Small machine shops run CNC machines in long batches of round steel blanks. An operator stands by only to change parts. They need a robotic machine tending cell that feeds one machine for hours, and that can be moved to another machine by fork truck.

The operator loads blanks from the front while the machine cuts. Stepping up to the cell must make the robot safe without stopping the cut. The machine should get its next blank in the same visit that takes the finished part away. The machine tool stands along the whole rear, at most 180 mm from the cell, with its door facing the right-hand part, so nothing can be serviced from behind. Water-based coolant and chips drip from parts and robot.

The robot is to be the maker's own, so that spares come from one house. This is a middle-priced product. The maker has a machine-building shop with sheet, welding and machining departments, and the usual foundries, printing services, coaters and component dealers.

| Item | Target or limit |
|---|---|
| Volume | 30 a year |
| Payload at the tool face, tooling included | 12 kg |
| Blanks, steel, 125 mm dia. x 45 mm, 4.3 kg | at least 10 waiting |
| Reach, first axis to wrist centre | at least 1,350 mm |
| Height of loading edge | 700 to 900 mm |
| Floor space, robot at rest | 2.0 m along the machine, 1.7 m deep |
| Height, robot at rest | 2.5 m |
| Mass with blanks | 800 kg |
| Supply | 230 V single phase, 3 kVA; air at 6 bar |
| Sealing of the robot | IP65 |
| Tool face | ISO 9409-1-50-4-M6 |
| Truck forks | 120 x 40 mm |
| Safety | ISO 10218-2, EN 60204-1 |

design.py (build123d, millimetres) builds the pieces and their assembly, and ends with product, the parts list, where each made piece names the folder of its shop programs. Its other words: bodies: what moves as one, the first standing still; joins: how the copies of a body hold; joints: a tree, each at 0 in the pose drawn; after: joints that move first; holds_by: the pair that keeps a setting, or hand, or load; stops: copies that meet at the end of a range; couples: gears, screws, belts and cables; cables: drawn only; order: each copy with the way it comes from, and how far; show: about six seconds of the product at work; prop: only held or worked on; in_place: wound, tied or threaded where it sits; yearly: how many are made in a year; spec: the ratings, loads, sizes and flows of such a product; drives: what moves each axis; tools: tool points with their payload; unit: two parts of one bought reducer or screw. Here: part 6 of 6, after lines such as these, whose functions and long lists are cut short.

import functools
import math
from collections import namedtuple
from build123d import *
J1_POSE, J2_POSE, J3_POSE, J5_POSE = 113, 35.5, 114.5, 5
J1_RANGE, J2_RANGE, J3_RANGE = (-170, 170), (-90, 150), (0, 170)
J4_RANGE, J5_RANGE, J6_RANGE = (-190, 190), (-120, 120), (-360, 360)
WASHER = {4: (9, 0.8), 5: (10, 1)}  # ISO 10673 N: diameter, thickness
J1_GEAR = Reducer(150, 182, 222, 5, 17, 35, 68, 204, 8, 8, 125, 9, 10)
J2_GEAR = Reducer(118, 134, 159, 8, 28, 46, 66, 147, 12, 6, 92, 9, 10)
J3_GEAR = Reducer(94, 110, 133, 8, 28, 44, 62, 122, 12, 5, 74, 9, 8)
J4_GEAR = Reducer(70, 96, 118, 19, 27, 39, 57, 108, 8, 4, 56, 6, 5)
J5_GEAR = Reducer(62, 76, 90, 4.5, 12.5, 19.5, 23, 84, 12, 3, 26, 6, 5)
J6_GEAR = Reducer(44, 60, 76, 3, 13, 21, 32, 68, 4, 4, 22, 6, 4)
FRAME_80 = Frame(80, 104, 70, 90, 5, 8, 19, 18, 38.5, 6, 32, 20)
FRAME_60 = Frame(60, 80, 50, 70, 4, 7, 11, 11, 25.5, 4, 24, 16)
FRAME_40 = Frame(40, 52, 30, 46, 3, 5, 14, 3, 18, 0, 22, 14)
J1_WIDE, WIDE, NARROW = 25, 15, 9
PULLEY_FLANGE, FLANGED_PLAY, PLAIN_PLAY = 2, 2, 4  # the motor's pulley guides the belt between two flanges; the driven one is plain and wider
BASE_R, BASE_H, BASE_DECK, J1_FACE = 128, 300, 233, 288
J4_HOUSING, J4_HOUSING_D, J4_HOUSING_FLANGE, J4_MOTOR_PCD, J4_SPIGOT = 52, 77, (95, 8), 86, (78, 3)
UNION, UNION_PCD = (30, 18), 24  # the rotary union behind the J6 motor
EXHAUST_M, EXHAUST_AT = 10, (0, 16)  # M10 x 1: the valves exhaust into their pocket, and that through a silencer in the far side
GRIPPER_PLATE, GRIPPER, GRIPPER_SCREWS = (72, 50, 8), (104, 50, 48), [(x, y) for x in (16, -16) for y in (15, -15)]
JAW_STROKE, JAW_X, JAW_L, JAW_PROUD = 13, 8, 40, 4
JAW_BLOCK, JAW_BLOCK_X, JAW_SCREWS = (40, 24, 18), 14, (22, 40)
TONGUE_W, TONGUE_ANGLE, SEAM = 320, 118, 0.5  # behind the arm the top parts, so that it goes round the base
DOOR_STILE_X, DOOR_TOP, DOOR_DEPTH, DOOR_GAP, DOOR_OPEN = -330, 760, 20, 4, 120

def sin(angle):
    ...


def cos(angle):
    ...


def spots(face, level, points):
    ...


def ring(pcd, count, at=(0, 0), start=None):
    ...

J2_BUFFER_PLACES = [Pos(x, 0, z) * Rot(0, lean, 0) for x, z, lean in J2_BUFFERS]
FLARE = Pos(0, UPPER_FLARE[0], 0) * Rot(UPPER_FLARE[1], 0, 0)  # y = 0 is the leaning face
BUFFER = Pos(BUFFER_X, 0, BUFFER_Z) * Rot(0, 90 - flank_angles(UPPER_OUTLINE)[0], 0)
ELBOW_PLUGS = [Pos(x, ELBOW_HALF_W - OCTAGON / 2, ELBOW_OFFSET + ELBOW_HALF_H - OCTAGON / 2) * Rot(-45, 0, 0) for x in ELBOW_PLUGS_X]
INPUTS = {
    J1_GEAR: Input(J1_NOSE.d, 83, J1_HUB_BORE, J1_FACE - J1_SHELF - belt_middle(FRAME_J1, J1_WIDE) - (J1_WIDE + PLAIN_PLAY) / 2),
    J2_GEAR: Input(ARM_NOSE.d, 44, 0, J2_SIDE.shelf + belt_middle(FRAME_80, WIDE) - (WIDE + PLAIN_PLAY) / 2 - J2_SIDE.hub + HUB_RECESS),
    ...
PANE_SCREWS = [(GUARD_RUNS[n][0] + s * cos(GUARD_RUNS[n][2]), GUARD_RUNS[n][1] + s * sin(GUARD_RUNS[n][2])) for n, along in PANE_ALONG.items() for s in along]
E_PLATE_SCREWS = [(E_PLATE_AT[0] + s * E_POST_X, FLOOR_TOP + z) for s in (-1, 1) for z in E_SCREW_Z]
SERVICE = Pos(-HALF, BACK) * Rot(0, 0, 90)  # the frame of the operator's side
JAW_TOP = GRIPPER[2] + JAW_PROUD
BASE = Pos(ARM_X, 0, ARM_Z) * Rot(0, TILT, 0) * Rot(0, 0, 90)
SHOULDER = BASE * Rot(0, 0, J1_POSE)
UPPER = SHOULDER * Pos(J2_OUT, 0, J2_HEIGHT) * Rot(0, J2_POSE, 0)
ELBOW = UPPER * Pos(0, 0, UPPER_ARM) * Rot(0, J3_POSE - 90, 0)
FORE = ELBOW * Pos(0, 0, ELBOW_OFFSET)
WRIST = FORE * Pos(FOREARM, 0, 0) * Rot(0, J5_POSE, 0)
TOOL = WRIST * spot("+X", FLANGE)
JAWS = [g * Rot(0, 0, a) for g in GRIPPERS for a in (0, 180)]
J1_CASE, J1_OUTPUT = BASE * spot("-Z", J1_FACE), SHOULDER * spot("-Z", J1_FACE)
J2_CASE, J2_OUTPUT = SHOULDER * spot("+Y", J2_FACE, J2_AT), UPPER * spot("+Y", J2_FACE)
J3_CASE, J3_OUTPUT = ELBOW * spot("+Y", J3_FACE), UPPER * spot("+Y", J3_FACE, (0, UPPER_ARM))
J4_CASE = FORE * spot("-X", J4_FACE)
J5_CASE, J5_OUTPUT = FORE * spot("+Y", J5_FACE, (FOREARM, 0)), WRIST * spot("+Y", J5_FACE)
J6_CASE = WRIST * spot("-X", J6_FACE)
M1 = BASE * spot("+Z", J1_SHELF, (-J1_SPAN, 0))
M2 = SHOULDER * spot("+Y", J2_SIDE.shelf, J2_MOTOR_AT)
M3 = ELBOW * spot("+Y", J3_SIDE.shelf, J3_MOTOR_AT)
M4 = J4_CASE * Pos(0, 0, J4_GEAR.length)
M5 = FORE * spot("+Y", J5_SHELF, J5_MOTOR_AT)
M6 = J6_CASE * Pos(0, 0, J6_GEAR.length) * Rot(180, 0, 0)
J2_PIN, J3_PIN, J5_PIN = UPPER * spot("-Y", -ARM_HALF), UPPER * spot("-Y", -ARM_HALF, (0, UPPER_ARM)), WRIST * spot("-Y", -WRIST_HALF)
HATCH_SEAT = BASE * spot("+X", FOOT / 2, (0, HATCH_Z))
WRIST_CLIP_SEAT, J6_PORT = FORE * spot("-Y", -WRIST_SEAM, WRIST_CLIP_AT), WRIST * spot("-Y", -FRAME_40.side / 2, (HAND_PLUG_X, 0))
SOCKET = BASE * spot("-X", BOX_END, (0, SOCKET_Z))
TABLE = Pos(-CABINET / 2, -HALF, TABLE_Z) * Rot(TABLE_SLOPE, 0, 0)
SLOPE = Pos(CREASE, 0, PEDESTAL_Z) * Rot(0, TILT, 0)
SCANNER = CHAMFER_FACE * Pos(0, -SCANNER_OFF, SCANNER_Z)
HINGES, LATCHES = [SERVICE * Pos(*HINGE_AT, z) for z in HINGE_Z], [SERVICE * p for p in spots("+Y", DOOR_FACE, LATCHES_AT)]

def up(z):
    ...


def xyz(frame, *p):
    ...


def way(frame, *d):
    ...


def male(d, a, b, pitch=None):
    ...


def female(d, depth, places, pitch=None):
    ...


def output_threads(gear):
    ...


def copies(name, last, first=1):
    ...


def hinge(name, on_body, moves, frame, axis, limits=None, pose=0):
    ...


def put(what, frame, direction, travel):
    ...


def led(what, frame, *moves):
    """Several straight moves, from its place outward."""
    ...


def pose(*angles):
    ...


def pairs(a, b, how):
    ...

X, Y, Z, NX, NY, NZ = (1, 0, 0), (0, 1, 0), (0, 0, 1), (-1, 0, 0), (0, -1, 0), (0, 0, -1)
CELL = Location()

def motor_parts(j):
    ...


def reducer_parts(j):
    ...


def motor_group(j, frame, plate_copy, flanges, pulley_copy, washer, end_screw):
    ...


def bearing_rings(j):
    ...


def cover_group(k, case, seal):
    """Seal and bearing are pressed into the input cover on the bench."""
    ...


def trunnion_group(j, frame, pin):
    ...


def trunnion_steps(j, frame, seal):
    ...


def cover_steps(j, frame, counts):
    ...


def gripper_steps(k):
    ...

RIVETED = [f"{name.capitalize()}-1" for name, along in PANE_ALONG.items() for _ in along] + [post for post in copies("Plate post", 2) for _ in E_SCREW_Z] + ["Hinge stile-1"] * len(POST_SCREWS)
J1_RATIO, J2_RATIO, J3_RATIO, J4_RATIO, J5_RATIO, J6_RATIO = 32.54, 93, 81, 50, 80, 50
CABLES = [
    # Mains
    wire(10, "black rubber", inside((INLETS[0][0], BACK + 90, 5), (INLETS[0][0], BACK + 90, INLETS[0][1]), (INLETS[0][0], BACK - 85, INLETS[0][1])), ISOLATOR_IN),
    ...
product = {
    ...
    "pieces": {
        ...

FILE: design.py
        "J1 belt": {"bought": "toothed belt HTD 665-5M-25", "finish": "black rubber", "material": "rubber", "grams": 66},
        "J1 seal": {"bought": "radial shaft seal 200 x 230 x 15", "finish": "black rubber", "material": "rubber NBR", "grams": 250},
        "J1 sleeve": {"folder": "j1_sleeve", "material": "steel C45", "finish": "steel"},
        "J1 sleeve seal": {"bought": "radial shaft seal 45 x 55 x 7", "finish": "black rubber", "material": "rubber NBR", "grams": 8},
        "Harness bracket": {"folder": "harness_bracket", "material": "mild steel S235", "finish": "zinc steel"},
        "Harness bracket screw": {"bought": "ISO4762 M5x12", "finish": "blackened steel"},
        "Harness grip": {"bought": "split cable clamp bush 32 for a 40 bore", "finish": "black rubber", "material": "rubber NBR", "grams": 7},
        "Shoulder": {"folder": "shoulder", "material": "aluminium A356", "finish": "#f4f4f2 paint"},
        "Wear ring": {"folder": "wear_ring", "material": "stainless steel 420", "finish": "stainless steel"},
        "Stop bush": {"bought": "rubber-sleeved steel stop bush 24 x 12 x 20", "finish": "black rubber", "material": "rubber", "grams": 22},
        "Stop screw": {"bought": "ISO4762 M12x40", "finish": "blackened steel"},
        "Shoulder buffer": {"bought": "rubber buffer 22 x 18 with M5 stud", "finish": "light grey rubber", "material": "rubber", "grams": 12, "threads": [male(5, 0, -8)]},
        "J2 reducer case": {"bought": "cycloidal reducer size 42N, 93:1", "finish": "steel", "material": "steel", "grams": 2300},
        "J2 reducer output": {"bought": "cycloidal reducer size 42N, 93:1", "finish": "steel", "material": "steel", "grams": 3500},
        "J2 reducer input": {"bought": "cycloidal reducer size 42N, 93:1", "finish": "steel", "material": "steel", "grams": 550, "threads": female(6, 18, [up(INPUTS[J2_GEAR].shoulder + WIDE + PLAIN_PLAY - 0.5)])},
        "J2 case screw": {"bought": "ISO4762 M6x60", "finish": "blackened steel"},
        "J2 output bolt": {"bought": "ISO4762 M10x75", "finish": "blackened steel"},
        "J2 input cover": {"folder": "j2_input_cover", "material": "aluminium 6061-T6", "finish": "aluminium"},
        "J2 input bearing outer": {"bought": "ball bearing 6905-2RS C3", "finish": "steel", "material": "steel", "grams": 26},
        "J2 input bearing inner": {"bought": "ball bearing 6905-2RS C3", "finish": "steel", "material": "steel", "grams": 16},
        "Input seal": {"bought": "radial shaft seal 25 x 35 x 7", "finish": "black rubber", "material": "rubber NBR", "grams": 5},
        "J2 stator": {"bought": "AC servo motor 1.4 kW 200 V 4.5 N m with 24 V brake and absolute encoder", "finish": "black paint", "material": "aluminium", "grams": 3200},
        "J2 brake": {"bought": "AC servo motor 1.4 kW 200 V 4.5 N m with 24 V brake and absolute encoder", "finish": "dark grey paint", "material": "steel", "grams": 700},
        "J2 encoder": {"bought": "AC servo motor 1.4 kW 200 V 4.5 N m with 24 V brake and absolute encoder", "finish": "red plastic", "material": "PA6", "grams": 120},
        "J2 rotor": {"bought": "AC servo motor 1.4 kW 200 V 4.5 N m with 24 V brake and absolute encoder", "finish": "steel", "material": "steel", "grams": 1200, "threads": female(6, 18, [up(FRAME_80.reach)])},
        "J2 motor screw": {"bought": "ISO4762 M5x14", "finish": "blackened steel"},
        "J2 plate screw": {"bought": "socket head screw M5 x 16 with captive washer, ISO 10644", "finish": "blackened steel", "material": "steel", "grams": 4.7, "threads": [male(5, 0, WASHER[5][1] - 16)]},
        "Arm pulley": {"folder": "arm_pulley", "material": "aluminium 6061-T6", "finish": "aluminium"},
        "Arm belt": {"bought": "toothed belt HTD 600-5M-15", "finish": "black rubber", "material": "rubber", "grams": 36},
        "Arm trunnion": {"folder": "arm_trunnion", "material": "steel C45", "finish": "blackened steel"},
        "J2 trunnion screw": {"bought": "ISO4762 M5x40", "finish": "blackened steel"},
        "J2 bearing outer": {"bought": "ball bearing 6814-2RS C3", "finish": "steel", "material": "steel", "grams": 80},
        "J2 bearing inner": {"bought": "ball bearing 6814-2RS C3", "finish": "steel", "material": "steel", "grams": 55},
        "Arm seal": {"bought": "radial shaft seal 70 x 85 x 8", "finish": "black rubber", "material": "rubber NBR", "grams": 22},
        "Harness clamp": {"bought": "cable clamp 32 with fixing lug", "finish": "black plastic", "material": "PA6", "grams": 7},
        "Harness clamp screw": {"bought": "ISO4762 M4x10", "finish": "blackened steel"},
        "J2 belt gasket": {"folder": "j2_belt_gasket", "material": "foam", "finish": "black rubber"},
        "J2 belt cover": {"folder": "j2_belt_cover", "material": "PA12", "finish": "#f4f4f2 paint"},
        "J2 belt cover screw": {"bought": "ISO4762 M4x16", "finish": "blackened steel"},
        "J2 cable gasket": {"folder": "j2_cable_gasket", "material": "foam", "finish": "black rubber"},
        "J2 cable cover": {"folder": "j2_cable_cover", "material": "PA12", "finish": "#f4f4f2 paint"},
        "J2 cable cover screw": {"bought": "ISO4762 M4x16", "finish": "blackened steel"},
        "Upper arm": {"folder": "upper_arm", "material": "aluminium A356", "finish": "#f4f4f2 paint"},
        "Upper arm plug": {"bought": "ISO7380 M6x8", "finish": "blackened steel"},
        "Buffer": {"bought": "rubber buffer 30 x 40 with M6 stud", "finish": "light grey rubber", "material": "rubber", "grams": 38, "threads": [male(6, 0, -8)]},
        "Elbow": {"folder": "elbow", "material": "aluminium A356", "finish": "#f4f4f2 paint"},
        "Elbow plug": {"bought": "ISO7380 M5x8", "finish": "blackened steel"},
        "Stop pad": {"bought": "polyurethane stop pad 24 x 4 with M5 stud", "finish": "light grey rubber", "material": "rubber", "grams": 5, "threads": [male(5, 0, -8)]},
        "J3 reducer case": {"bought": "cycloidal reducer size 25N, 81:1", "finish": "steel", "material": "steel", "grams": 1400},
        "J3 reducer output": {"bought": "cycloidal reducer size 25N, 81:1", "finish": "steel", "material": "steel", "grams": 1950},
        "J3 reducer input": {"bought": "cycloidal reducer size 25N, 81:1", "finish": "steel", "material": "steel", "grams": 450, "threads": female(6, 18, [up(INPUTS[J3_GEAR].shoulder + WIDE + PLAIN_PLAY - 0.5)])},
        "J3 case screw": {"bought": "ISO4762 M5x55", "finish": "blackened steel"},
        "J3 output bolt": {"bought": "ISO4762 M8x70", "finish": "blackened steel"},
        "J3 input cover": {"folder": "j3_input_cover", "material": "aluminium 6061-T6", "finish": "aluminium"},
        "J3 input bearing outer": {"bought": "ball bearing 6905-2RS C3", "finish": "steel", "material": "steel", "grams": 26},
        "J3 input bearing inner": {"bought": "ball bearing 6905-2RS C3", "finish": "steel", "material": "steel", "grams": 16},
        "J3 stator": {"bought": "AC servo motor 750 W 200 V 2.4 N m with 24 V brake and absolute encoder", "finish": "black paint", "material": "aluminium", "grams": 1800},
        "J3 brake": {"bought": "AC servo motor 750 W 200 V 2.4 N m with 24 V brake and absolute encoder", "finish": "dark grey paint", "material": "steel", "grams": 650},
        "J3 encoder": {"bought": "AC servo motor 750 W 200 V 2.4 N m with 24 V brake and absolute encoder", "finish": "red plastic", "material": "PA6", "grams": 120},
        "J3 rotor": {"bought": "AC servo motor 750 W 200 V 2.4 N m with 24 V brake and absolute encoder", "finish": "steel", "material": "steel", "grams": 650, "threads": female(6, 18, [up(FRAME_80.reach)])},
        "J3 motor screw": {"bought": "ISO4762 M5x14", "finish": "blackened steel"},
        "J3 plate screw": {"bought": "socket head screw M5 x 16 with captive washer, ISO 10644", "finish": "blackened steel", "material": "steel", "grams": 4.7, "threads": [male(5, 0, WASHER[5][1] - 16)]},
        "J3 trunnion screw": {"bought": "ISO4762 M5x40", "finish": "blackened steel"},
        "J3 bearing outer": {"bought": "ball bearing 6814-2RS C3", "finish": "steel", "material": "steel", "grams": 80},
        "J3 bearing inner": {"bought": "ball bearing 6814-2RS C3", "finish": "steel", "material": "steel", "grams": 55},
        "J3 belt gasket": {"folder": "j3_belt_gasket", "material": "foam", "finish": "black rubber"},
        "J3 belt cover": {"folder": "j3_belt_cover", "material": "PA12", "finish": "#f4f4f2 paint"},
        "J3 belt cover screw": {"bought": "ISO4762 M4x16", "finish": "blackened steel"},
        "J3 cable gasket": {"folder": "j3_cable_gasket", "material": "foam", "finish": "black rubber"},
        "J3 cable cover": {"folder": "j3_cable_cover", "material": "PA12", "finish": "#f4f4f2 paint"},
        "J3 cable cover screw": {"bought": "ISO4762 M4x16", "finish": "blackened steel"},
        "Elbow lid gasket": {"folder": "elbow_lid_gasket", "material": "rubber NBR", "finish": "black rubber"},
        "Elbow lid": {"folder": "elbow_lid", "material": "aluminium 5052-H32", "finish": "#f4f4f2 paint"},
        "Elbow lid screw": {"bought": "ISO7380 M4x12", "finish": "blackened steel"},
        "Elbow cap gasket": {"folder": "elbow_cap_gasket", "material": "foam", "finish": "black rubber"},
        "Elbow cap": {"folder": "elbow_cap", "material": "PA12", "finish": "#f4f4f2 paint"},
        "Elbow cap screw": {"bought": "ISO4762 M4x16", "finish": "blackened steel"},
        "Valve board": {"folder": "valve_board", "material": "FR4", "finish": "green plastic"},
        "Board screw": {"bought": "TAPPING 2.9x9.5"},
        "J4 reducer case": {"bought": "hollow strain wave reducer size 25, 50:1", "finish": "steel", "material": "steel", "grams": 800, "threads": female(4, 10, spots("+Z", J4_GEAR.length, ring(J4_MOTOR_PCD, 4)))},
        "J4 reducer output": {"bought": "hollow strain wave reducer size 25, 50:1", "finish": "steel", "material": "steel", "grams": 600, "threads": output_threads(J4_GEAR)},
        "J4 reducer input": {"bought": "hollow strain wave reducer size 25, 50:1", "finish": "steel", "material": "steel", "grams": 200},
        "J4 case screw": {"bought": "ISO4762 M4x20", "finish": "blackened steel"},
        "J4 output bolt": {"bought": "ISO4762 M5x20", "finish": "blackened steel"},
        "J4 ring": {"folder": "j4_ring", "material": "aluminium 6061-T6", "finish": "#f4f4f2 paint"},
        "J4 ring screw": {"bought": "ISO4762 M5x30", "finish": "blackened steel"},
        "J4 seal": {"bought": "radial shaft seal 70 x 90 x 10", "finish": "black rubber", "material": "rubber NBR", "grams": 35},
        "J4 sleeve": {"folder": "j4_sleeve", "material": "acetal (POM)", "finish": "white plastic"},
        "J4 motor housing": {"folder": "j4_motor_housing", "material": "aluminium 6061-T6", "finish": "aluminium"},
        "J4 motor screw": {"bought": "ISO4762 M4x16", "finish": "blackened steel"},
        "J4 stator": {"bought": "frameless servo motor 69 mm 370 W 1.2 N m", "finish": "copper", "material": "copper", "grams": 290},
        "J4 rotor": {"bought": "frameless servo motor 69 mm 370 W 1.2 N m", "finish": "steel", "material": "steel", "grams": 100},
        "J4 rotor shaft": {"folder": "j4_rotor_shaft", "material": "steel C45", "finish": "steel"},
        "J4 bearing outer": {"bought": "ball bearing 6806-2RS C3", "finish": "steel", "material": "steel", "grams": 15},
        "J4 bearing inner": {"bought": "ball bearing 6806-2RS C3", "finish": "steel", "material": "steel", "grams": 10},
        "J4 brake": {"bought": "hollow-shaft spring brake 24 V 8 W 1.5 N m with absolute encoder", "finish": "dark grey paint", "material": "steel", "grams": 380},
        "J4 encoder": {"bought": "hollow-shaft spring brake 24 V 8 W 1.5 N m with absolute encoder", "finish": "red plastic", "material": "PA6", "grams": 30},
        "J4 brake hub": {"bought": "hollow-shaft spring brake 24 V 8 W 1.5 N m with absolute encoder", "finish": "steel", "material": "steel", "grams": 80},
        "J4 brake screw": {"bought": "ISO4762 M3x30", "finish": "blackened steel"},
        "Forearm": {"folder": "forearm", "material": "aluminium A356", "finish": "#f4f4f2 paint"},
        "Forearm plug": {"bought": "ISO7380 M5x8", "finish": "blackened steel"},
        "Access plug": {"bought": "rubber sealing plug for a 10 hole", "finish": "light grey rubber", "material": "rubber NBR", "grams": 1},
        "Wrist clip": {"bought": "cable P-clip 11", "finish": "black plastic", "material": "PA6", "grams": 1},
        "Wrist clip screw": {"bought": "ISO4762 M3x8", "finish": "blackened steel"},
        "Hand socket": {"bought": "M12 panel socket, 8 pins, M16 x 1.5, with cap", "finish": "nickel", "material": "brass", "grams": 20, "threads": [male(16, 0, -8, 1.5)]},
        "Hand air fitting": {"bought": "push-in fitting M10 x 1 with plug", "finish": "black plastic", "material": "brass", "grams": 10, "threads": [male(10, 0, -7, 1)]},
        "J5 reducer case": {"bought": "flat strain wave reducer size 20, 80:1", "finish": "steel", "material": "steel", "grams": 300},
        "J5 reducer output": {"bought": "flat strain wave reducer size 20, 80:1", "finish": "steel", "material": "steel", "grams": 370, "threads": output_threads(J5_GEAR)},
        "J5 reducer input": {"bought": "flat strain wave reducer size 20, 80:1", "finish": "steel", "material": "steel", "grams": 50, "threads": female(4, 12, [up(INPUTS[J5_GEAR].shoulder + NARROW + PLAIN_PLAY - 0.5)])},
        "J5 case screw": {"bought": "ISO4762 M3x14", "finish": "blackened steel"},
        "J5 output bolt": {"bought": "ISO4762 M5x12", "finish": "blackened steel"},
        "J5 stator": {"bought": "AC servo motor 200 W 200 V 0.64 N m with 24 V brake and absolute encoder", "finish": "black paint", "material": "aluminium", "grams": 650},
        "J5 brake": {"bought": "AC servo motor 200 W 200 V 0.64 N m with 24 V brake and absolute encoder", "finish": "dark grey paint", "material": "steel", "grams": 300},
        "J5 encoder": {"bought": "AC servo motor 200 W 200 V 0.64 N m with 24 V brake and absolute encoder", "finish": "red plastic", "material": "PA6", "grams": 60},
        "J5 rotor": {"bought": "AC servo motor 200 W 200 V 0.64 N m with 24 V brake and absolute encoder", "finish": "steel", "material": "steel", "grams": 220, "threads": female(4, 12, [up(FRAME_60.reach)])},
        "J5 motor screw": {"bought": "ISO4762 M4x12", "finish": "blackened steel"},
        "Wrist motor plate": {"folder": "wrist_motor_plate", "material": "mild steel S235", "finish": "zinc steel"},
        "J5 plate screw": {"bought": "socket head screw M4 x 12 with captive washer, ISO 10644", "finish": "blackened steel", "material": "steel", "grams": 2.5, "threads": [male(4, 0, WASHER[4][1] - 12)]},
        "Wrist motor pulley": {"folder": "wrist_motor_pulley", "material": "aluminium 6061-T6", "finish": "aluminium"},
        "Wrist pulley flange": {"folder": "wrist_pulley_flange", "material": "mild steel S235", "finish": "zinc steel"},
        "Wrist end washer": {"bought": "shaft end washer 4.3 x 16 x 1.5", "finish": "zinc steel", "material": "steel", "grams": 2},
        "Wrist end screw": {"bought": "ISO7380 M4x10", "finish": "blackened steel"},
        "Wrist pulley": {"folder": "wrist_pulley", "material": "aluminium 6061-T6", "finish": "aluminium"},
        "Wrist belt": {"bought": "toothed belt HTD 475-5M-9", "finish": "black rubber", "material": "rubber", "grams": 17},
        "Wrist trunnion": {"folder": "wrist_trunnion", "material": "steel C45", "finish": "blackened steel"},
        "J5 trunnion screw": {"bought": "ISO4762 M3x25", "finish": "blackened steel"},
        "J5 bearing outer": {"bought": "ball bearing 6810-2RS C3", "finish": "steel", "material": "steel", "grams": 31},
        "J5 bearing inner": {"bought": "ball bearing 6810-2RS C3", "finish": "steel", "material": "steel", "grams": 21},
        "Wrist seal": {"bought": "radial shaft seal 50 x 58 x 4", "finish": "black rubber", "material": "rubber NBR", "grams": 5},
        "Trunnion bush": {"bought": "split cable clamp bush 11 for a 30 bore", "finish": "black rubber", "material": "rubber NBR", "grams": 6},
        "Wrist gasket": {"folder": "wrist_gasket", "material": "foam", "finish": "black rubber"},
        "Wrist cover": {"folder": "wrist_cover", "material": "PA12", "finish": "#f4f4f2 paint"},
        "Wrist cover screw": {"bought": "ISO4762 M3x12", "finish": "blackened steel"},
        "Wrist body": {"folder": "wrist_body", "material": "aluminium 6061-T6", "finish": "#f4f4f2 paint"},
        "Wrist cap gasket": {"folder": "wrist_cap_gasket", "material": "foam", "finish": "black rubber"},
        "Wrist cap": {"folder": "wrist_cap", "material": "PA12", "finish": "#f4f4f2 paint"},
        "Wrist cap screw": {"bought": "ISO4762 M3x12", "finish": "blackened steel"},
        "J6 reducer case": {"bought": "hollow strain wave reducer size 17, 50:1", "finish": "steel", "material": "steel", "grams": 380, "threads": female(3, 10, spots("+Z", J6_GEAR.length, ring(FRAME_40.pcd, 4)))},
        "J6 reducer output": {"bought": "hollow strain wave reducer size 17, 50:1", "finish": "steel", "material": "steel", "grams": 190, "threads": output_threads(J6_GEAR)},
        "J6 reducer input": {"bought": "hollow strain wave reducer size 17, 50:1", "finish": "steel", "material": "steel", "grams": 50},
        "J6 case screw": {"bought": "ISO4762 M4x16", "finish": "blackened steel"},
        "J6 stator": {"bought": "hollow-shaft AC servo motor 100 W 200 V 0.32 N m with 24 V brake and absolute encoder, on one plug", "finish": "black paint", "material": "aluminium", "grams": 330},
        "J6 brake": {"bought": "hollow-shaft AC servo motor 100 W 200 V 0.32 N m with 24 V brake and absolute encoder, on one plug", "finish": "dark grey paint", "material": "steel", "grams": 150},
        "J6 encoder": {"bought": "hollow-shaft AC servo motor 100 W 200 V 0.32 N m with 24 V brake and absolute encoder, on one plug", "finish": "red plastic", "material": "PA6", "grams": 30, "threads": female(3, 9, spots("-Z", -FRAME_40.encoder, ring(UNION_PCD, 2)))},
        "J6 rotor": {"bought": "hollow-shaft AC servo motor 100 W 200 V 0.32 N m with 24 V brake and absolute encoder, on one plug", "finish": "steel", "material": "steel", "grams": 110},
        "J6 motor screw": {"bought": "ISO4762 M3x12", "finish": "blackened steel"},
        "J6 tube": {"bought": "stainless tube 9 x 0.5", "finish": "stainless steel", "material": "stainless steel", "grams": 14},
        "Union case": {"bought": "rotary union with slip ring, one air way 6 bar, eight circuits 24 V 2 A", "finish": "black anodised aluminium", "material": "aluminium", "grams": 35},
        "Union rotor": {"bought": "rotary union with slip ring, one air way 6 bar, eight circuits 24 V 2 A", "finish": "stainless steel", "material": "stainless steel", "grams": 15},
        "Union screw": {"bought": "ISO4762 M3x25", "finish": "blackened steel"},
        "Wrist socket": {"bought": "keyed miniature connector with latch, one air way and eight contacts", "finish": "black plastic", "material": "PBT", "grams": 2},
        "Wrist plug": {"bought": "keyed miniature connector with latch, one air way and eight contacts", "finish": "grey plastic", "material": "PBT", "grams": 3},
        "Tool flange": {"folder": "tool_flange", "material": "stainless steel 303", "finish": "stainless steel"},
        "Tool flange screw": {"bought": "ISO4762 M4x12", "finish": "blackened steel"},
        "Tool dowel": {"bought": "ISO2338 6x12"},
        "Adapter": {"folder": "adapter", "material": "aluminium 6061-T6", "finish": "#c3cde6 anodised aluminium"},
        "Adapter screw": {"bought": "ISO4762 M6x10", "finish": "blackened steel"},
        "Bracket": {"folder": "bracket", "material": "aluminium 6061-T6", "finish": "black anodised aluminium"},
        "Valve block": {"bought": "two 5/2 solenoid valves on a manifold with plugs for the jaw switches, 24 V 1 W each", "finish": "light grey plastic", "material": "PBT", "grams": 60},
        "Valve screw": {"bought": "ISO4762 M3x8", "finish": "blackened steel"},
        "Silencer": {"bought": "sintered bronze exhaust silencer M10 x 1", "finish": "brass", "material": "brass", "grams": 7, "threads": [male(EXHAUST_M, 0, -5, 1)]},
        "Bracket screw": {"bought": "ISO4762 M5x20", "finish": "blackened steel"},
        "Gripper plate": {"folder": "gripper_plate", "material": "aluminium 6061-T6", "finish": "#c3cde6 anodised aluminium"},
        "Hose grommet": {"bought": "cable bush 12 x 9.5 x 8", "finish": "black plastic", "material": "PA6", "grams": 0.4},
        "Gripper body": {"bought": "pneumatic parallel gripper 900 N: double-acting air cylinder with rack and pinion, holding spring, 13 mm a jaw, with jaw switches", "finish": "#55551c paint", "material": "aluminium", "grams": 700},
        "Gripper screw": {"bought": "ISO4762 M4x35", "finish": "blackened steel"},
        "Gripper jaw": {"bought": "pneumatic parallel gripper 900 N: double-acting air cylinder with rack and pinion, holding spring, 13 mm a jaw, with jaw switches", "finish": "steel", "material": "steel", "grams": 85, "threads": female(5, 12, spots("+Z", JAW_TOP, [(x, 0) for x in JAW_SCREWS]))},
        "Jaw block": {"folder": "jaw_block", "material": "aluminium 6061-T6", "finish": "#c3cde6 anodised aluminium"},
        "Jaw screw": {"bought": "ISO4762 M5x20", "finish": "blackened steel"},
        "Finger": {"folder": "finger", "material": "steel C45", "finish": "zinc steel"},
        "Finger screw": {"bought": "ISO4762 M5x16", "finish": "blackened steel"},
    },
    "bodies": {
        "ground": ["Floor plate-1", "Base-1"],
        "door": ["Door-1", "Door seal-1", *copies("Hinge leaf", 2), *copies("Door nut", 4), *copies("Door screw", 4), *copies("Latch housing", 2), *copies("Latch nut", 2), "Exit filter-1", *copies("Filter screw", 4),
            "Door earth screw-1", "Door earth washer-1", "Door earth nut-1"],
        **{f"latch {k}": [f"Latch spindle-{k}", f"Latch cam-{k}", f"Latch screw-{k}"] for k in (1, 2)},

        "shoulder": ["J1 reducer output-1", *copies("J1 output bolt", J1_GEAR.out_n), "J1 sleeve-1", "Harness grip-1", "Shoulder-1", "Wear ring-1", "Stop bush-1", "Stop screw-1", *copies("Shoulder buffer", 2),
            "J2 reducer case-1", *copies("J2 case screw", J2_GEAR.case_n), "J2 input cover-1", "J2 input bearing outer-1", "Input seal-1", *copies("Grease plug", 4, 3), "J2 stator-1", "J2 brake-1",
            "J2 encoder-1", *copies("J2 motor screw", 4), "Motor plate-2", *copies("J2 plate screw", 4), "Arm belt-1", "J2 bearing outer-1", "Arm seal-1", "Harness clamp-1", "Harness clamp screw-1",
            "J2 belt gasket-1", "J2 belt cover-1", *copies("J2 belt cover screw", 4), "J2 cable gasket-1", "J2 cable cover-1", *copies("J2 cable cover screw", 5)],
        "J1 input": ["J1 reducer input-1", "J1 sleeve seal-1", "J1 input bearing inner-1", "J1 pulley-1", *copies("J1 pulley screw", 4)],
        "J1 rotor": ["J1 rotor-1", "J1 motor pulley-1", *copies("J1 pulley flange", 2), "End washer-1", "End screw-1"],
        "upper arm": ["J2 reducer output-1", *copies("J2 output bolt", J2_GEAR.out_n), "Arm trunnion-1", *copies("J2 trunnion screw", 4), "J2 bearing inner-1", "Upper arm-1", *copies("Upper arm plug", 2), "Buffer-1",
            "J3 reducer output-1", *copies("J3 output bolt", J3_GEAR.out_n), "Arm trunnion-2", *copies("J3 trunnion screw", 4), "J3 bearing inner-1"],
        "J2 input": ["J2 reducer input-1", "J2 input bearing inner-1", "Arm pulley-1", "End washer-3", "End screw-3"],
        "J2 rotor": ["J2 rotor-1", "Motor pulley-1", *copies("Pulley flange", 2), "End washer-2", "End screw-2"],
        "elbow": ["Elbow-1", *copies("Elbow plug", 3), "Stop pad-1", "J3 reducer case-1", *copies("J3 case screw", J3_GEAR.case_n), "J3 input cover-1", "J3 input bearing outer-1", "Input seal-2",
            *copies("Grease plug", 6, 5), "J3 stator-1", "J3 brake-1", "J3 encoder-1", *copies("J3 motor screw", 4), "Motor plate-3", *copies("J3 plate screw", 4),
            "Arm belt-2", "J3 bearing outer-1", "Arm seal-2", "Harness clamp-2", "Harness clamp screw-2", "J3 belt gasket-1", "J3 belt cover-1", *copies("J3 belt cover screw", 4), "J3 cable gasket-1",
            "J3 cable cover-1", *copies("J3 cable cover screw", 4), "Elbow lid gasket-1", "Elbow lid-1", *copies("Elbow lid screw", 8), "Elbow cap gasket-1", "Elbow cap-1", *copies("Elbow cap screw", 4),
            "Valve board-1", *copies("Board screw", 4), "J4 reducer case-1", *copies("J4 case screw", 8), "J4 ring-1", *copies("J4 ring screw", 4), "J4 seal-1", "J4 motor housing-1",
            *copies("J4 motor screw", 4), "J4 stator-1", "J4 bearing outer-1", "J4 brake-1", "J4 encoder-1", *copies("J4 brake screw", 4)],
        "J3 input": ["J3 reducer input-1", "J3 input bearing inner-1", "Arm pulley-2", "End washer-5", "End screw-5"],
        "J3 rotor": ["J3 rotor-1", "Motor pulley-2", *copies("Pulley flange", 4, 3), "End washer-4", "End screw-4"],
        "forearm": ["J4 reducer output-1", *copies("J4 output bolt", J4_GEAR.out_n), "J4 sleeve-1", "Forearm-1", *copies("Forearm plug", 2), *copies("Access plug", J4_GEAR.out_n), "Wrist clip-1", "Wrist clip screw-1", *copies("Hand socket", 2), *copies("Hand air fitting", 2), "J5 reducer case-1",
            *copies("J5 case screw", J5_GEAR.case_n), "J5 stator-1", "J5 brake-1", "J5 encoder-1", *copies("J5 motor screw", 4), "Wrist motor plate-1", *copies("J5 plate screw", 4), "Wrist belt-1",
            "J5 bearing outer-1", "Wrist seal-1", *copies("Wrist gasket", 2), *copies("Wrist cover", 2), *copies("Wrist cover screw", 14)],
        "J4 rotor": ["J4 reducer input-1", "J4 rotor-1", "J4 rotor shaft-1", "J4 bearing inner-1", "J4 brake hub-1"],
        "wrist": ["J5 reducer output-1", *copies("J5 output bolt", J5_GEAR.out_n), "Wrist trunnion-1", *copies("J5 trunnion screw", 4), "J5 bearing inner-1", "Trunnion bush-1", "Wrist body-1", "Wrist cap gasket-1",
            "Wrist cap-1", *copies("Wrist cap screw", 4), "J6 reducer case-1", *copies("J6 case screw", 4), "J6 stator-1", "J6 brake-1", "J6 encoder-1", *copies("J6 motor screw", 4), "Union case-1", *copies("Union screw", 2),
            "Wrist socket-1", "Wrist plug-1"],
        "J5 input": ["J5 reducer input-1", "Wrist pulley-1", "Wrist end washer-2", "Wrist end screw-2"],
        "J5 rotor": ["J5 rotor-1", "Wrist motor pulley-1", *copies("Wrist pulley flange", 2), "Wrist end washer-1", "Wrist end screw-1"],
        "hand": ["J6 reducer output-1", "J6 tube-1", "Union rotor-1", "Tool flange-1", *copies("Tool flange screw", 6), "Tool dowel-1", "Adapter-1", *copies("Adapter screw", 4), "Bracket-1", *copies("Bracket screw", 4),
            "Valve block-1", *copies("Valve screw", 2), "Silencer-1", *copies("Gripper plate", 2), *copies("Hose grommet", 2), *copies("Gripper body", 2), *copies("Gripper screw", 8)],
        "J6 rotor": ["J6 reducer input-1", "J6 rotor-1"],
        "jaw 1": ["Gripper jaw-1", "Jaw block-1", *copies("Jaw screw", 2), *copies("Finger", 2), *copies("Finger screw", 4)],
        "jaw 2": ["Gripper jaw-2", "Jaw block-2", *copies("Jaw screw", 4, 3), *copies("Finger", 4, 3), *copies("Finger screw", 8, 5)],
        "jaw 3": ["Gripper jaw-3", "Jaw block-3", *copies("Jaw screw", 6, 5), *copies("Finger", 6, 5), *copies("Finger screw", 12, 9)],
        "jaw 4": ["Gripper jaw-4", "Jaw block-4", *copies("Jaw screw", 8, 7), *copies("Finger", 8, 7), *copies("Finger screw", 16, 13)],
    },
    "joins": [
        # MIG fillets on plates and tubes, stitch welds on the sheets
        *pairs("Floor plate-1", [*copies("Fork tube", 2), *copies("Stand cheek", 2), *copies("Stand gusset", 2), *copies("Front post", 2), *copies("Rear post", 2), *copies("Plate post", 2), "Corner post-1", "Back post-1", "Back rail-1", "Guard rail-2"], "weld"),
        *pairs("Fork tube-1", copies("Foot pad", 2), "weld"), *pairs("Fork tube-2", copies("Foot pad", 4, 3), "weld"),
        *pairs("Table brace-1", [*copies("Table rail", 2), "Deck-1"], "weld"), *pairs("Deck-1", copies("Weld nut", 4), "weld"),
        *pairs("Mounting plate-1", copies("Stand cheek", 2), "weld"), ["Stand gusset-1", "Stand cheek-2", "weld"], ["Stand gusset-2", "Stand cheek-1", "weld"],
        *pairs(copies("Table rail", 2), copies("Table side", 2), "weld"), *pairs("Table rail-1", copies("Front post", 2), "weld"), *pairs("Table rail-2", copies("Rear post", 2), "weld"), *pairs("Deck-1", copies("Table rail", 2), "weld"),
        *pairs("Front skin-1", copies("Front post", 2), "weld"), *pairs("Side skin-1", ["Front post-2", "Rear post-2"], "weld"),
        *pairs("Corner post-1", ["Post cap-1", "Back top rail-1", *copies("Back rail", 2), *copies("Guard rail", 2), "Panel plate-1", "Door head-1"], "weld"),
        *pairs("Back post-1", ["Back top rail-1", *copies("Back rail", 2), "Back sheet-1"], "weld"), *pairs("Back sheet-1", ["Back top rail-1", "Back rail-2"], "weld"),
        ["Guard rail-1", "Guard corner-1", "weld"], ["Guard rail-2", "Guard corner-2", "weld"], *pairs("Guard post-1", copies("Guard corner", 2), "weld"),
        *pairs("Window stile-1", ["Guard rail-1", "Door head-1", "Window head-1", "Window sill-1", "Panel plate-1"], "weld"),
        *pairs("Window corner-1", ["Window head-1", "Window post-1"], "weld"), ["Window post-1", "Window sill-1", "weld"],
        *pairs("Window sheet-1", [*copies("Guard rail", 2), "Guard post-1", "Window stile-1", "Window post-1"], "weld"),
        ["Pedestal wall-1", "Rim-1", "weld"], ["Window sheet-1", "Stop plate-1", "weld"],
        *pairs(["Door stile-1", "Hinge stile-1"], ["Guard rail-2", "Door head-1"], "weld"),
        # Welded tight: the pedestal is a tray with a drain, and the cabinet is shut off from it and roofed by the deck
        *pairs("Floor plate-1", ["Pedestal wall-1", "Side skin-1", "Front skin-1", "Back sheet-1", "Drain spigot-1"], "weld"), *pairs("Side skin-1", ["Pedestal wall-1", "Rim-1", "Back sheet-1"], "weld"),
        *pairs("Gland plate-1", ["Door stile-1", "Corner post-1", "Guard rail-2", "Door head-1"], "weld"), *pairs("Window sheet-1", ["Hinge stile-1", "Door head-1"], "weld"),
        *pairs("Deck-1", ["Front skin-1", "Side skin-1", "Window sheet-1", "Back sheet-1"], "weld"),
        *pairs("Deck-1", copies("Blank", 13), "rests"),
        *pairs("Mounting plate-1", ["Base dowel-1", "Diamond pin-1"], "press"), *pairs("Deck-1", copies("Grid pin", 2), "press"), ["Tool flange-1", "Tool dowel-1", "press"],
        *pairs("Door-1", copies("Door nut", 4), "press"), ["Door-1", "Door seal-1", "clamp"], ["Holster-1", "Pendant-1", "rests"],
        ["J1 sleeve-1", "Harness grip-1", "press"], ["Wrist trunnion-1", "Trunnion bush-1", "press"], ["Scanner plate-1", "Scanner bush-1", "press"],
        *pairs("Forearm-1", copies("Access plug", J4_GEAR.out_n), "press"),
        *pairs("Electrical plate-1", copies("Clinch nut", 4), "press"),
        *[[tube, f"Rivet nut-{k}", "crimp"] for k, tube in enumerate(RIVETED, 1)],
        *pairs("Rail-2", ["Breaker-1", *copies("Contactor", 2), "Power supply-1"], "clamp"), *pairs("Rail-1", ["Safety relay-1", "Machine interface-1", "Terminal block-1"], "clamp"),
        ["Base-1", "J1 seal-1", "press"], ["J1 reducer input-1", "J1 sleeve seal-1", "press"], ["Shoulder-1", "Arm seal-1", "press"], ["Elbow-1", "Arm seal-2", "press"], ["J4 ring-1", "J4 seal-1", "press"], ["Forearm-1", "Wrist seal-1", "press"],
        *[[f"J{k} input cover-1", part, "press"] for k, seal in enumerate(("J1 input seal-1", "Input seal-1", "Input seal-2"), 1) for part in (seal, f"J{k} input bearing outer-1")],
        ["Arm trunnion-1", "J2 bearing inner-1", "press"], ["Arm trunnion-2", "J3 bearing inner-1", "press"], ["Wrist trunnion-1", "J5 bearing inner-1", "press"], ["J4 rotor shaft-1", "J4 bearing inner-1", "press"],
        # Sliding fits with a retaining compound that seals them, and lets go again
        *[[f"J{k} reducer input-1", f"J{k} input bearing inner-1", "glue"] for k in (1, 2, 3)], *pairs("J6 tube-1", ["J6 reducer output-1", "Union rotor-1"], "glue"), ["Shoulder-1", "Wear ring-1", "glue"],
        ["J1 reducer output-1", "J1 sleeve-1", "glue"],
        # Bonded for good
        ["J4 motor housing-1", "J4 stator-1", "glue"], ["J4 rotor shaft-1", "J4 rotor-1", "glue"], ["J4 rotor shaft-1", "J4 brake hub-1", "glue"], ["J6 brake-1", "Wrist socket-1", "glue"],
        ["Corner post-1", "Post grommet-1", "snap"], *pairs("Window sheet-1", copies("Sheet grommet", 2), "snap"),
    ],
    # The ranges are the arm's own, with a rubber stop just beyond each end of J1 to J3; the controller's safety-rated zone keeps the arm off table, pedestal and guards.
    "joints": [
        hinge("J1", "ground", "shoulder", BASE * up(J1_FACE), Z, J1_RANGE, J1_POSE),
        hinge("J2", "shoulder", "upper arm", UPPER, Y, J2_RANGE, J2_POSE),
        hinge("J3", "upper arm", "elbow", ELBOW, Y, J3_RANGE, J3_POSE),
        hinge("J4", "elbow", "forearm", J4_CASE, NZ, J4_RANGE),
        hinge("J5", "forearm", "wrist", WRIST, Y, J5_RANGE, J5_POSE),
        hinge("J6", "wrist", "hand", J6_CASE, NZ, J6_RANGE),
        hinge("J1 input", "ground", "J1 input", J1_CASE, NZ), hinge("J1 rotor", "ground", "J1 rotor", M1, Z),
        hinge("J2 input", "shoulder", "J2 input", J2_CASE, Z), hinge("J2 rotor", "shoulder", "J2 rotor", M2, Z),
        hinge("J3 input", "elbow", "J3 input", J3_CASE, Z), hinge("J3 rotor", "elbow", "J3 rotor", M3, Z),
        hinge("J4 rotor", "elbow", "J4 rotor", M4, NZ),
        hinge("J5 input", "forearm", "J5 input", J5_CASE, Z), hinge("J5 rotor", "forearm", "J5 rotor", M5, Z),
        hinge("J6 rotor", "wrist", "J6 rotor", M6, Z),
        *[{"name": f"jaw {k}", "type": "slide", "on": "hand", "moves": f"jaw {k}", "at": xyz(jaw, JAW_X, 0, GRIPPER[2]), "axis": way(jaw, *X), "range": [0, JAW_STROKE]} for k, jaw in enumerate(JAWS, 1)],
        {**hinge("door", "ground", "door", HINGES[0], Z, (0, DOOR_OPEN)), "after": {"latch 1": 90, "latch 2": 90}, "holds_by": "hand"},
        *[{**hinge(f"latch {k}", "door", f"latch {k}", latch, NZ, (0, 90)), "holds_by": [f"Latch spindle-{k}", f"Latch housing-{k}"]} for k, latch in enumerate(LATCHES, 1)],
    ],
    "stops": [
        *[{"joint": f"jaw {k}", "at": at, "between": [f"Gripper jaw-{k}", f"Gripper body-{(k + 1) // 2}"]} for k in range(1, 5) for at in (0, JAW_STROKE)],
        *[{"joint": f"latch {k}", "at": at, "between": [f"Latch spindle-{k}", f"Latch housing-{k}"]} for k in (1, 2) for at in (0, 90)],
        *[{"joint": "door", "at": at, "between": ["Hinge leaf-1", "Hinge frame-1"]} for at in (0, DOOR_OPEN)],
    ],
    "couples": [
        {"follows": "J1 input", "drive": "J1", "ratio": -J1_RATIO, "between": ["J1 reducer input-1", "J1 reducer output-1"], "unit": True},
        {"follows": "J2 input", "drive": "J2", "ratio": J2_RATIO, "between": ["J2 reducer input-1", "J2 reducer output-1"], "unit": True},
        {"follows": "J3 input", "drive": "J3", "ratio": -J3_RATIO, "between": ["J3 reducer input-1", "J3 reducer output-1"], "unit": True},
        {"follows": "J4 rotor", "drive": "J4", "ratio": -J4_RATIO, "between": ["J4 reducer input-1", "J4 reducer output-1"], "unit": True},
        {"follows": "J5 input", "drive": "J5", "ratio": -J5_RATIO, "between": ["J5 reducer input-1", "J5 reducer output-1"], "unit": True},
        {"follows": "J6 rotor", "drive": "J6", "ratio": -J6_RATIO, "between": ["J6 reducer input-1", "J6 reducer output-1"], "unit": True},
        {"follows": "J1 rotor", "drive": "J1 input", "between": ["J1 motor pulley-1", "J1 pulley-1"], "belt": "J1 belt-1"},
        {"follows": "J2 rotor", "drive": "J2 input", "between": ["Motor pulley-1", "Arm pulley-1"], "belt": "Arm belt-1"},
        {"follows": "J3 rotor", "drive": "J3 input", "between": ["Motor pulley-2", "Arm pulley-2"], "belt": "Arm belt-2"},
        {"follows": "J5 rotor", "drive": "J5 input", "between": ["Wrist motor pulley-1", "Wrist pulley-1"], "belt": "Wrist belt-1"},
        *[{"follows": f"jaw {k + 1}", "drive": f"jaw {k}", "ratio": 1, "between": [f"Gripper jaw-{k + 1}", f"Gripper jaw-{k}"], "unit": True} for k in (1, 3)],
    ],
    # Rated: motor torque x belt x reducer x 0.85 (0.7 to 0.75 for strain wave gears). Peak: within the reducer's repeated peak.
    # The controller keeps the mean torque of a cycle under each reducer's life rating (J1 490, J2 412, J3 245, J4 39, J5 24, J6 11 N m),
    # and sets the acceleration by the load, so that J1 is tilted with less than 1,760 N m and J4 with less than 250.
    "drives": [
        {"joint": "J1", "by": ["J1 stator-1", "J1 rotor-1"], "rated": 350, "peak": 660, "speed": 270, "brake": True},
        {"joint": "J2", "by": ["J2 stator-1", "J2 rotor-1"], "rated": 530, "peak": 1020, "speed": 250, "brake": True},
        {"joint": "J3", "by": ["J3 stator-1", "J3 rotor-1"], "rated": 245, "peak": 610, "speed": 290, "brake": True},
        {"joint": "J4", "by": ["J4 stator-1", "J4 rotor-1"], "rated": 45, "peak": 98, "speed": 485, "brake": True},
        {"joint": "J5", "by": ["J5 stator-1", "J5 rotor-1"], "rated": 33, "peak": 51, "speed": 480, "brake": True},
        {"joint": "J6", "by": ["J6 stator-1", "J6 rotor-1"], "rated": 12, "peak": 23, "speed": 780, "brake": True},
        # Both jaws together. A blank weighs 42 N; oily, and before the teeth bite, it is held with 90 N. The controller slows the arm to suit.
        *[{"joint": f"jaw {2 * k - 1}", "by": [f"Gripper body-{k}", f"Gripper jaw-{2 * k - 1}"], "rated": 900, "peak": 900, "speed": 60} for k in (1, 2)],
    ],
    "tools": [{"on": "Tool flange-1", "at": xyz(TOOL, 0, 0, 0), "payload_kg": 12}],
    "cables": CABLES,
    "order": [
        # The weldment
        {"put": ["Floor plate-1"]}, put(copies("Fork tube", 2), CELL, NZ, 30), put([*copies("Foot pad", 4), "Drain spigot-1"], CELL, NZ, 20),
        {"group": "stand", "steps": [{"put": ["Mounting plate-1"]}, put(copies("Stand cheek", 2), BASE, NZ, 40), put("Stand gusset-1", CELL, Y, 40), put("Stand gusset-2", CELL, NY, 40)]},
        put([*copies("Front post", 2), *copies("Rear post", 2), *copies("Plate post", 2)], CELL, Z, 40), put("Front skin-1", CELL, NY, 30),
        {"group": "table frame", "steps": [{"put": ["Table rail-1"]}, put(copies("Table side", 2), TABLE, Z, 50), put("Table rail-2", TABLE, Z, 50), put("Table brace-1", TABLE, Z, 50),
                                           put("Deck-1", TABLE, Z, 20), put(copies("Weld nut", 4), TABLE, NZ, 60)]},
        put("@table frame", CELL, Z, 300), put("Side skin-1", CELL, X, 60), put("@stand", CELL, X, 500),
        {"group": "window guard", "steps": [
            {"put": ["Guard post-1"]}, put(copies("Guard corner", 2), CELL, NX, 50), put(copies("Guard rail", 2), CELL, NX, 50), put(["Hinge stile-1", "Door stile-1"], CELL, NX, 50), put("Door head-1", CELL, NX, 50),
            put("Window stile-1", CELL, NX, 50), put(["Window head-1", "Window sill-1"], CELL, NX, 50),
            put("Window corner-1", CELL, NX, 50), put("Window post-1", CELL, NX, 50), put("Corner post-1", CELL, NX, 50), put("Post cap-1", CELL, Z, 20), put("Panel plate-1", CELL, NX, 20), put("Window sheet-1", CELL, X, 20),
            put(["Stop plate-1", "Gland plate-1"], CELL, NX, 50)]},
        put("@window guard", CELL, NX, 100),
        {"group": "back guard", "steps": [{"put": ["Back post-1"]}, put(["Back top rail-1", *copies("Back rail", 2)], CELL, Y, 50), put("Back sheet-1", CELL, NY, 20)]},
        put("@back guard", CELL, Y, 100),
        {"group": "pedestal", "steps": [{"put": ["Pedestal wall-1"]}, put("Rim-1", CELL, Z, 300)]},
        put("@pedestal", CELL, Z, 1000),
        # After coating
        put(copies("Levelling foot", 4), CELL, NZ, 50), put(copies("Foot nut", 4), CELL, Z, 30), put(["Base dowel-1", "Diamond pin-1"], BASE, Z, 30), put(copies("Grid pin", 2), TABLE, Z, 20),
        put(copies("Rivet nut", len(PANE_SCREWS + E_PLATE_SCREWS)), CELL, NX, 20), put(copies("Rivet nut", len(RIVETED), len(PANE_SCREWS + E_PLATE_SCREWS) + 1), CELL, NY, 20),
        led("Entry frame-1", CELL, (30, 0, 0), (0, 0, 300), (50, 0, 0), (0, 0, 300)), put(copies("Entry screw", 4), CELL, X, 40), put(copies("Entry nut", 4), CELL, NX, 20),
        put("Post grommet-1", CELL, NY, 8), put(copies("Sheet grommet", 2), CELL, NX, 8), put("Pane-1", CELL, NX, 20), put("Pane frame-1", CELL, NX, 20), put(copies("Pane screw", len(PANE_SCREWS)), CELL, NX, 35),
        put(["Light base-1", "Light lens-1", "Light cap-1"], CELL, Z, 30), put("Touch screen-1", CELL, NX, 20), put(["Stop box-1", "Stop button-1", "Reset button-1"], CELL, NX, 20),
        put(["Loading stop box-1", "Loading stop button-1"], CELL, NX, 20),
        put("Holster-1", CELL, NX, 20), put(copies("Panel screw", 10), CELL, NX, 90), put("Pendant gland-1", CELL, NX, 20), led("Inlet nut-5", CELL, (10, 0, 0), (0, 0, -70), (-80, 0, 0)),
        put(["Pendant-1", "Pendant stop-1"], CELL, Z, 60), put("Scanner plate-1", SCANNER, NY, 20), put("Scanner bush-1", SCANNER, NY, 15), put("Scanner block-1", SCANNER, NY, 20),
        put([f"Scanner {part}-1" for part in ("housing", "display", "plug", "optics", "cap")], SCANNER, NY, 30), led(copies("Scanner screw", 4), SCANNER, (0, 160, 0), (0, 0, 600)),
        led(["Fan-1", "Isolator-1"], SERVICE, (0, -80, 0), (-350, 0, 0), (0, 300, 0)), put(copies("Door device screw", 8), SERVICE, Y, 20), put(["Mains gland-1", "Air inlet-1", "Machine socket-1", "Safety socket-1"], SERVICE, Y, 20), led(copies("Inlet nut", 4), SERVICE, (0, -80, 0), (-350, 0, 0), (0, 300, 0)),
        put("Air unit-1", SERVICE, Y, 20), put(copies("Air unit screw", 2), SERVICE, Y, 70), put(copies("Air unit nut", 2), SERVICE, NY, 20),
        {"group": "electrics", "steps": [
            {"put": ["Electrical plate-1"]}, put(copies("Clinch nut", 4), SERVICE, NY, 10), put(copies("Rail", 2), SERVICE, Y, 20), put(copies("Rail screw", 4), SERVICE, Y, 20),
            put(["Breaker-1", *copies("Contactor", 2), "Power supply-1", "Safety relay-1", "Machine interface-1", "Terminal block-1"], SERVICE, NX, 480)]},
        led("@electrics", SERVICE, (0, 20, 0), (0, 0, 40), (0, 750, 0)), put(copies("Plate foot screw", 4), SERVICE, Y, 700), led("Earth screw-1", SERVICE, (0, 0, 60), (0, 700, 0)),
        led("Controller-1", SERVICE, (0, 0, 50), (0, 600, 0)), led(copies("Controller screw", 4), SERVICE, (0, 0, 130), (0, 600, 0)),
        {"group": "door", "steps": [
            {"put": ["Door-1"]}, put(copies("Door nut", 4), SERVICE, NY, 30), put("Door seal-1", SERVICE, NY, 20), put([*copies("Hinge frame", 2), *copies("Hinge leaf", 2)], SERVICE, Y, 70), put(copies("Door screw", 4), SERVICE, Y, 20),
            put([*copies("Latch housing", 2), *copies("Latch spindle", 2)], SERVICE, Y, 80), put(copies("Latch nut", 2), SERVICE, NY, 80), put(copies("Latch cam", 2), SERVICE, NY, 20), put(copies("Latch screw", 2), SERVICE, NY, 20),
            put("Exit filter-1", SERVICE, Y, 20), put(copies("Filter screw", 4), SERVICE, NY, 30),
            put("Door earth screw-1", SERVICE, Y, 20), put("Door earth washer-1", SERVICE, NY, 30), put("Door earth nut-1", SERVICE, NY, 30)]},
        led("@door", SERVICE, (-25, 0, 0), (0, 120, 0)), put(copies("Hinge screw", 4), SERVICE, NX, 30),
        # The arm, from the base out. Its screws get medium thread-locker, and its metal-to-metal flanges liquid sealant, neither drawn
        # A "wound" belt is an endless one, laid over the pulleys with the motor slid in and then tightened by the slots
        motor_group("J1", M1, "Motor plate-1", copies("J1 pulley flange", 2), "J1 motor pulley-1", "End washer-1", "End screw-1"),
        motor_group("J2", M2, "Motor plate-2", copies("Pulley flange", 2), "Motor pulley-1", "End washer-2", "End screw-2"),
        motor_group("J3", M3, "Motor plate-3", copies("Pulley flange", 4, 3), "Motor pulley-2", "End washer-4", "End screw-4"),
        motor_group("J5", M5, "Wrist motor plate-1", copies("Wrist pulley flange", 2), "Wrist motor pulley-1", "Wrist end washer-1", "Wrist end screw-1"),
        cover_group(1, J1_CASE, "J1 input seal-1"), cover_group(2, J2_CASE, "Input seal-1"), cover_group(3, J3_CASE, "Input seal-2"),
        trunnion_group("J2", J2_PIN, "Arm trunnion-1"), trunnion_group("J3", J3_PIN, "Arm trunnion-2"), trunnion_group("J5", J5_PIN, "Wrist trunnion-1"),
        {"group": "J4 motor", "steps": [
            {"put": ["J4 rotor shaft-1"]}, put(["J4 rotor-1", "J4 stator-1"], M4, NZ, 60), put("J4 motor housing-1", M4, Z, 100), put(bearing_rings("J4"), M4, Z, 50),
            put(["J4 brake-1", "J4 encoder-1", "J4 brake hub-1"], M4, Z, 50), put(copies("J4 brake screw", 4), M4, Z, 50)]},
        {"group": "J6 drive", "steps": [{"put": reducer_parts("J6")}, put(motor_parts("J6"), M6, NZ, 30), put(copies("J6 motor screw", 4), M6, NZ, 110), put("J6 tube-1", M6, NZ, 150),
                                        put(["Union case-1", "Union rotor-1"], M6, NZ, 20), put(copies("Union screw", 2), M6, NZ, 30), put("Wrist socket-1", J6_PORT, Z, 15)]},
        {"group": "wrist", "steps": [{"put": ["Wrist body-1"]}, put("Wrist cap gasket-1", WRIST, NX, 20), put("Wrist cap-1", WRIST, NX, 20), put(copies("Wrist cap screw", 4), WRIST, NX, 30)]},
        {"group": "elbow cap", "steps": [{"put": ["Elbow cap-1"]}, put("Valve board-1", ELBOW, X, 50), put(copies("Board screw", 4), ELBOW, X, 55)]},
        {"group": "base lid", "steps": [{"put": ["Base lid-1"]}, put("Breather-1", BASE, Z, 15), put("Breather nut-1", BASE, NZ, 15)]},
        {"group": "base clamp", "steps": [{"put": ["Harness bracket-1"]}, put("Harness clamp-3", BASE, X, 20), put("Harness clamp screw-3", BASE, X, 20)]},
        {"group": "shoulder", "steps": [{"put": ["Shoulder-1"]}, *[put(what, BASE, NZ, 50) for what in ("Wear ring-1", "Stop bush-1", "Stop screw-1")],
                                        *[put(f"Shoulder buffer-{k}", SHOULDER * place, Z, 20) for k, place in enumerate(J2_BUFFER_PLACES, 1)]]},
        {"group": "elbow", "steps": [{"put": ["Elbow-1"]}, put("Stop pad-1", ELBOW, NZ, 20), put(copies("Elbow plug", 3), ELBOW * ELBOW_PLUGS[0], Z, 20)]},
        {"group": "arm", "steps": [
            {"put": ["Base-1"]}, put(reducer_parts("J1"), BASE, Z, 130), put(copies("J1 case screw", J1_GEAR.case_n), BASE, Z, 65), put("J1 seal-1", BASE, Z, 20), put("J1 sleeve-1", BASE, Z, 135), put("Harness grip-1", BASE, Z, 20),
            put("@J1 motor", BASE, Z, 310), put("@shoulder", BASE, Z, 50), *[put(what, BASE, NZ, 320) for what in (copies("J1 output bolt", J1_GEAR.out_n), "@J1 cover", copies("J1 cover screw", 6), "J1 sleeve seal-1", "J1 pulley-1", copies("J1 pulley screw", 4))],
            {"put": ["J1 belt-1"], "in_place": "wound"}, put(copies("J1 plate screw", 4), BASE, Z, 110), put(["Base socket-1", "Base plug-1"], SOCKET, Z, 20), put(copies("Socket screw", 4), SOCKET, Z, 80),
            put("Upper arm-1", UPPER, Z, 220), *[put(what, UPPER, Y, 130) for what in (reducer_parts("J2"), copies("J2 output bolt", J2_GEAR.out_n), "@J2 cover", copies("J2 case screw", J2_GEAR.case_n))],
            *trunnion_steps("J2", J2_PIN, "Arm seal-1"), put(copies("Upper arm plug", 2), UPPER * FLARE, Y, 20), put("Buffer-1", UPPER * BUFFER, Z, 20),
            put("@elbow", ELBOW, Z, 180), *[put(what, ELBOW, Y, 130) for what in (reducer_parts("J3"), copies("J3 output bolt", J3_GEAR.out_n), "@J3 cover", copies("J3 case screw", J3_GEAR.case_n))],
            *trunnion_steps("J3", J3_PIN, "Arm seal-2"),
            put(reducer_parts("J4"), FORE, X, 40), put(copies("J4 case screw", 8), FORE, X, 50), put("J4 ring-1", FORE, X, 50), put(copies("J4 ring screw", 4), FORE, X, 55), put("J4 seal-1", FORE, X, 30), put("J4 sleeve-1", FORE, X, 170),
            put("Forearm-1", FORE, X, 30), put(copies("J4 output bolt", J4_GEAR.out_n), FORE, X, 520), put(copies("Access plug", J4_GEAR.out_n), FORE, X, 160),
            put("@J4 motor", FORE, NX, 330), put(copies("J4 motor screw", 4), FORE, NX, 320),
            put("@wrist", WRIST, X, 150), put(reducer_parts("J5"), WRIST, Y, 40), put(copies("J5 case screw", J5_GEAR.case_n), WRIST, Y, 40), put(copies("J5 output bolt", J5_GEAR.out_n), WRIST, NY, 110),
            *trunnion_steps("J5", J5_PIN, "Wrist seal-1"), put(["Forearm plug-1", *copies("Hand socket", 2), *copies("Hand air fitting", 2)], FORE, Y, 20), put("Forearm plug-2", FORE, Z, 20),
            # The harness is threaded in now. Its ends are drawn out through the motors' ways, and the motors of J2, J3 and J5 are plugged in before they go in.
            put("@base clamp", BASE, NZ, 160), put(copies("Harness bracket screw", 2), BASE, NZ, 160),
            put(copies("Harness clamp", 2), SHOULDER, NY, 90), put(copies("Harness clamp screw", 2), SHOULDER, NY, 90),
            put("Arm pulley-1", UPPER, Y, 30), put("End washer-3", UPPER, Y, 10), put("End screw-3", UPPER, Y, 25), put("@J2 motor", M2, Z, 220), {"put": ["Arm belt-1"], "in_place": "wound"}, put(copies("J2 plate screw", 4), M2, Z, 50),
            put("Arm pulley-2", ELBOW, Y, 30), put("End washer-5", ELBOW, Y, 10), put("End screw-5", ELBOW, Y, 25), put("@J3 motor", M3, Z, 170), {"put": ["Arm belt-2"], "in_place": "wound"}, put(copies("J3 plate screw", 4), M3, Z, 50),
            put("Wrist pulley-1", WRIST, Y, 20), put("Wrist end washer-2", WRIST, Y, 10), put("Wrist end screw-2", WRIST, Y, 20), put("@J5 motor", M5, Z, 125), {"put": ["Wrist belt-1"], "in_place": "wound"}, put(copies("J5 plate screw", 4), M5, Z, 35),
            put("@J6 drive", WRIST, X, 140), put(copies("J6 case screw", 4), WRIST, X, 30), put("Tool flange-1", TOOL, Z, 20), put(copies("Tool flange screw", 6), TOOL, Z, 30),
            # The J6 drive has gone in bare. Its two plugs go on through the trunnion; then the leads are gripped there, coiled and clipped.
            *[put(what, WRIST, NY, 60) for what in ("Wrist plug-1", "Trunnion bush-1", "Wrist clip-1", "Wrist clip screw-1")],
            # The reducers are filled with grease, the belts are tight and the encoders are set; the covers close
            put("Base lid gasket-1", BASE, Z, 60), put("@base lid", BASE, Z, 60), put(copies("Base lid screw", 4), BASE, Z, 60), *[put(what, HATCH_SEAT, Z, 20) for what in ("Hatch gasket-1", "Hatch-1", copies("Hatch screw", 4))],
            *cover_steps("J2", SHOULDER, (4, 5)), *cover_steps("J3", ELBOW, (4, 4)),
            put("Elbow lid gasket-1", ELBOW, Z, 20), put("Elbow lid-1", ELBOW, Z, 20), put(copies("Elbow lid screw", 8), ELBOW, Z, 20), put("Elbow cap gasket-1", ELBOW, NX, 30), put("@elbow cap", ELBOW, NX, 30), put(copies("Elbow cap screw", 4), ELBOW, NX, 80),
            *[put(what, FORE, side, 40) for k, side in ((1, Y), (2, NY)) for what in (f"Wrist gasket-{k}", f"Wrist cover-{k}", copies("Wrist cover screw", 7 * k, 7 * k - 6))]]},
        put("@arm", BASE, Z, 470), *[led([f"Base bolt-{k}" for k in bolts], BASE, (0, 0, 50), (s * 205, 50, 0), (0, 0, 450)) for s, bolts in ((1, (1, 4)), (-1, (2, 3)))],
        led("Rear cover-1", CELL, (0, 0, 3), (0, 30, 0), (0, 900, 0)), led("Front cover-1", SLOPE, (0, 0, 2.2), (-800 * cos(TONGUE_ANGLE), -800 * sin(TONGUE_ANGLE), 0)),
        put(copies("Level cover screw", 4), CELL, Z, 20), put(copies("Slope cover screw", 8), SLOPE, Z, 20),
        put("Grid plate-1", TABLE, Z, 20), put(copies("Knob", 4), TABLE, Z, 20), put(copies("Blank", 13), TABLE, Z, 20),
        {"group": "bracket", "steps": [{"put": ["Bracket-1"]}, put("Valve block-1", TOOL, NZ, 40), put(copies("Valve screw", 2), TOOL, NZ, 45), put("Silencer-1", TOOL, NX, 15)]},
        put("Tool dowel-1", TOOL, Z, 15), put("Adapter-1", TOOL, Z, 20), put(copies("Adapter screw", 4), TOOL, Z, 25), put("@bracket", TOOL, Z, 20), *[led([f"Bracket screw-{k}" for k in screws], TOOL, (0, 0, -22), (0, s * 100, 0)) for s, screws in ((1, (1, 3)), (-1, (2, 4)))], *gripper_steps(0), *gripper_steps(1),
    ],
    "show": [
        {"move": {**pose(-17, -0.4, 1.5, -41.5, 13.5, 35.2), "jaw 1": JAW_STROKE}, "seconds": 0.7},
        {"move": pose(-17.99, 2.33, 4.68, -56.55, 9.24, 49.88), "seconds": 0.4},
        {"move": {"jaw 1": 7.25}, "seconds": 0.25},
        {"move": {"jaw 1": JAW_STROKE}, "seconds": 0.25},
        {"move": pose(-17, -0.4, 1.5, -41.5, 13.5, 35.2), "seconds": 0.35},
        {"move": pose(-10, -65, 25, 0, 30, 0), "seconds": 0.8},
        {"move": pose(-75, -85, 35, 45, 55, 0), "seconds": 0.6},
        {"move": {**pose(-119, -30, -0.5, 90.5, 38, 136.5), "jaw 3": JAW_STROKE}, "seconds": 0.7},
        {"move": {**pose(-115, -29.5, 1.5, 96, 35, 132), "jaw 3": 0}, "seconds": 0.3},
        {"move": pose(-119, -30, -0.5, 90.5, 38, 136.5), "seconds": 0.2},
        {"move": {"J6": -43.5}, "seconds": 0.45},
        {"move": pose(-75, -85, 35, 45, 55, 0), "seconds": 0.7},
        {"move": pose(-10, -65, 25, 0, 30, 0), "seconds": 0.6},
        {"move": {**pose(0, 0, 0, 0, 0, 0), "jaw 1": 0}, "seconds": 0.8},
    ],
    "spec": {"grams": 690000, "volts": 230, "watts": 3000, "mates": [["Tool flange-1", "PCD 50"]]},
}
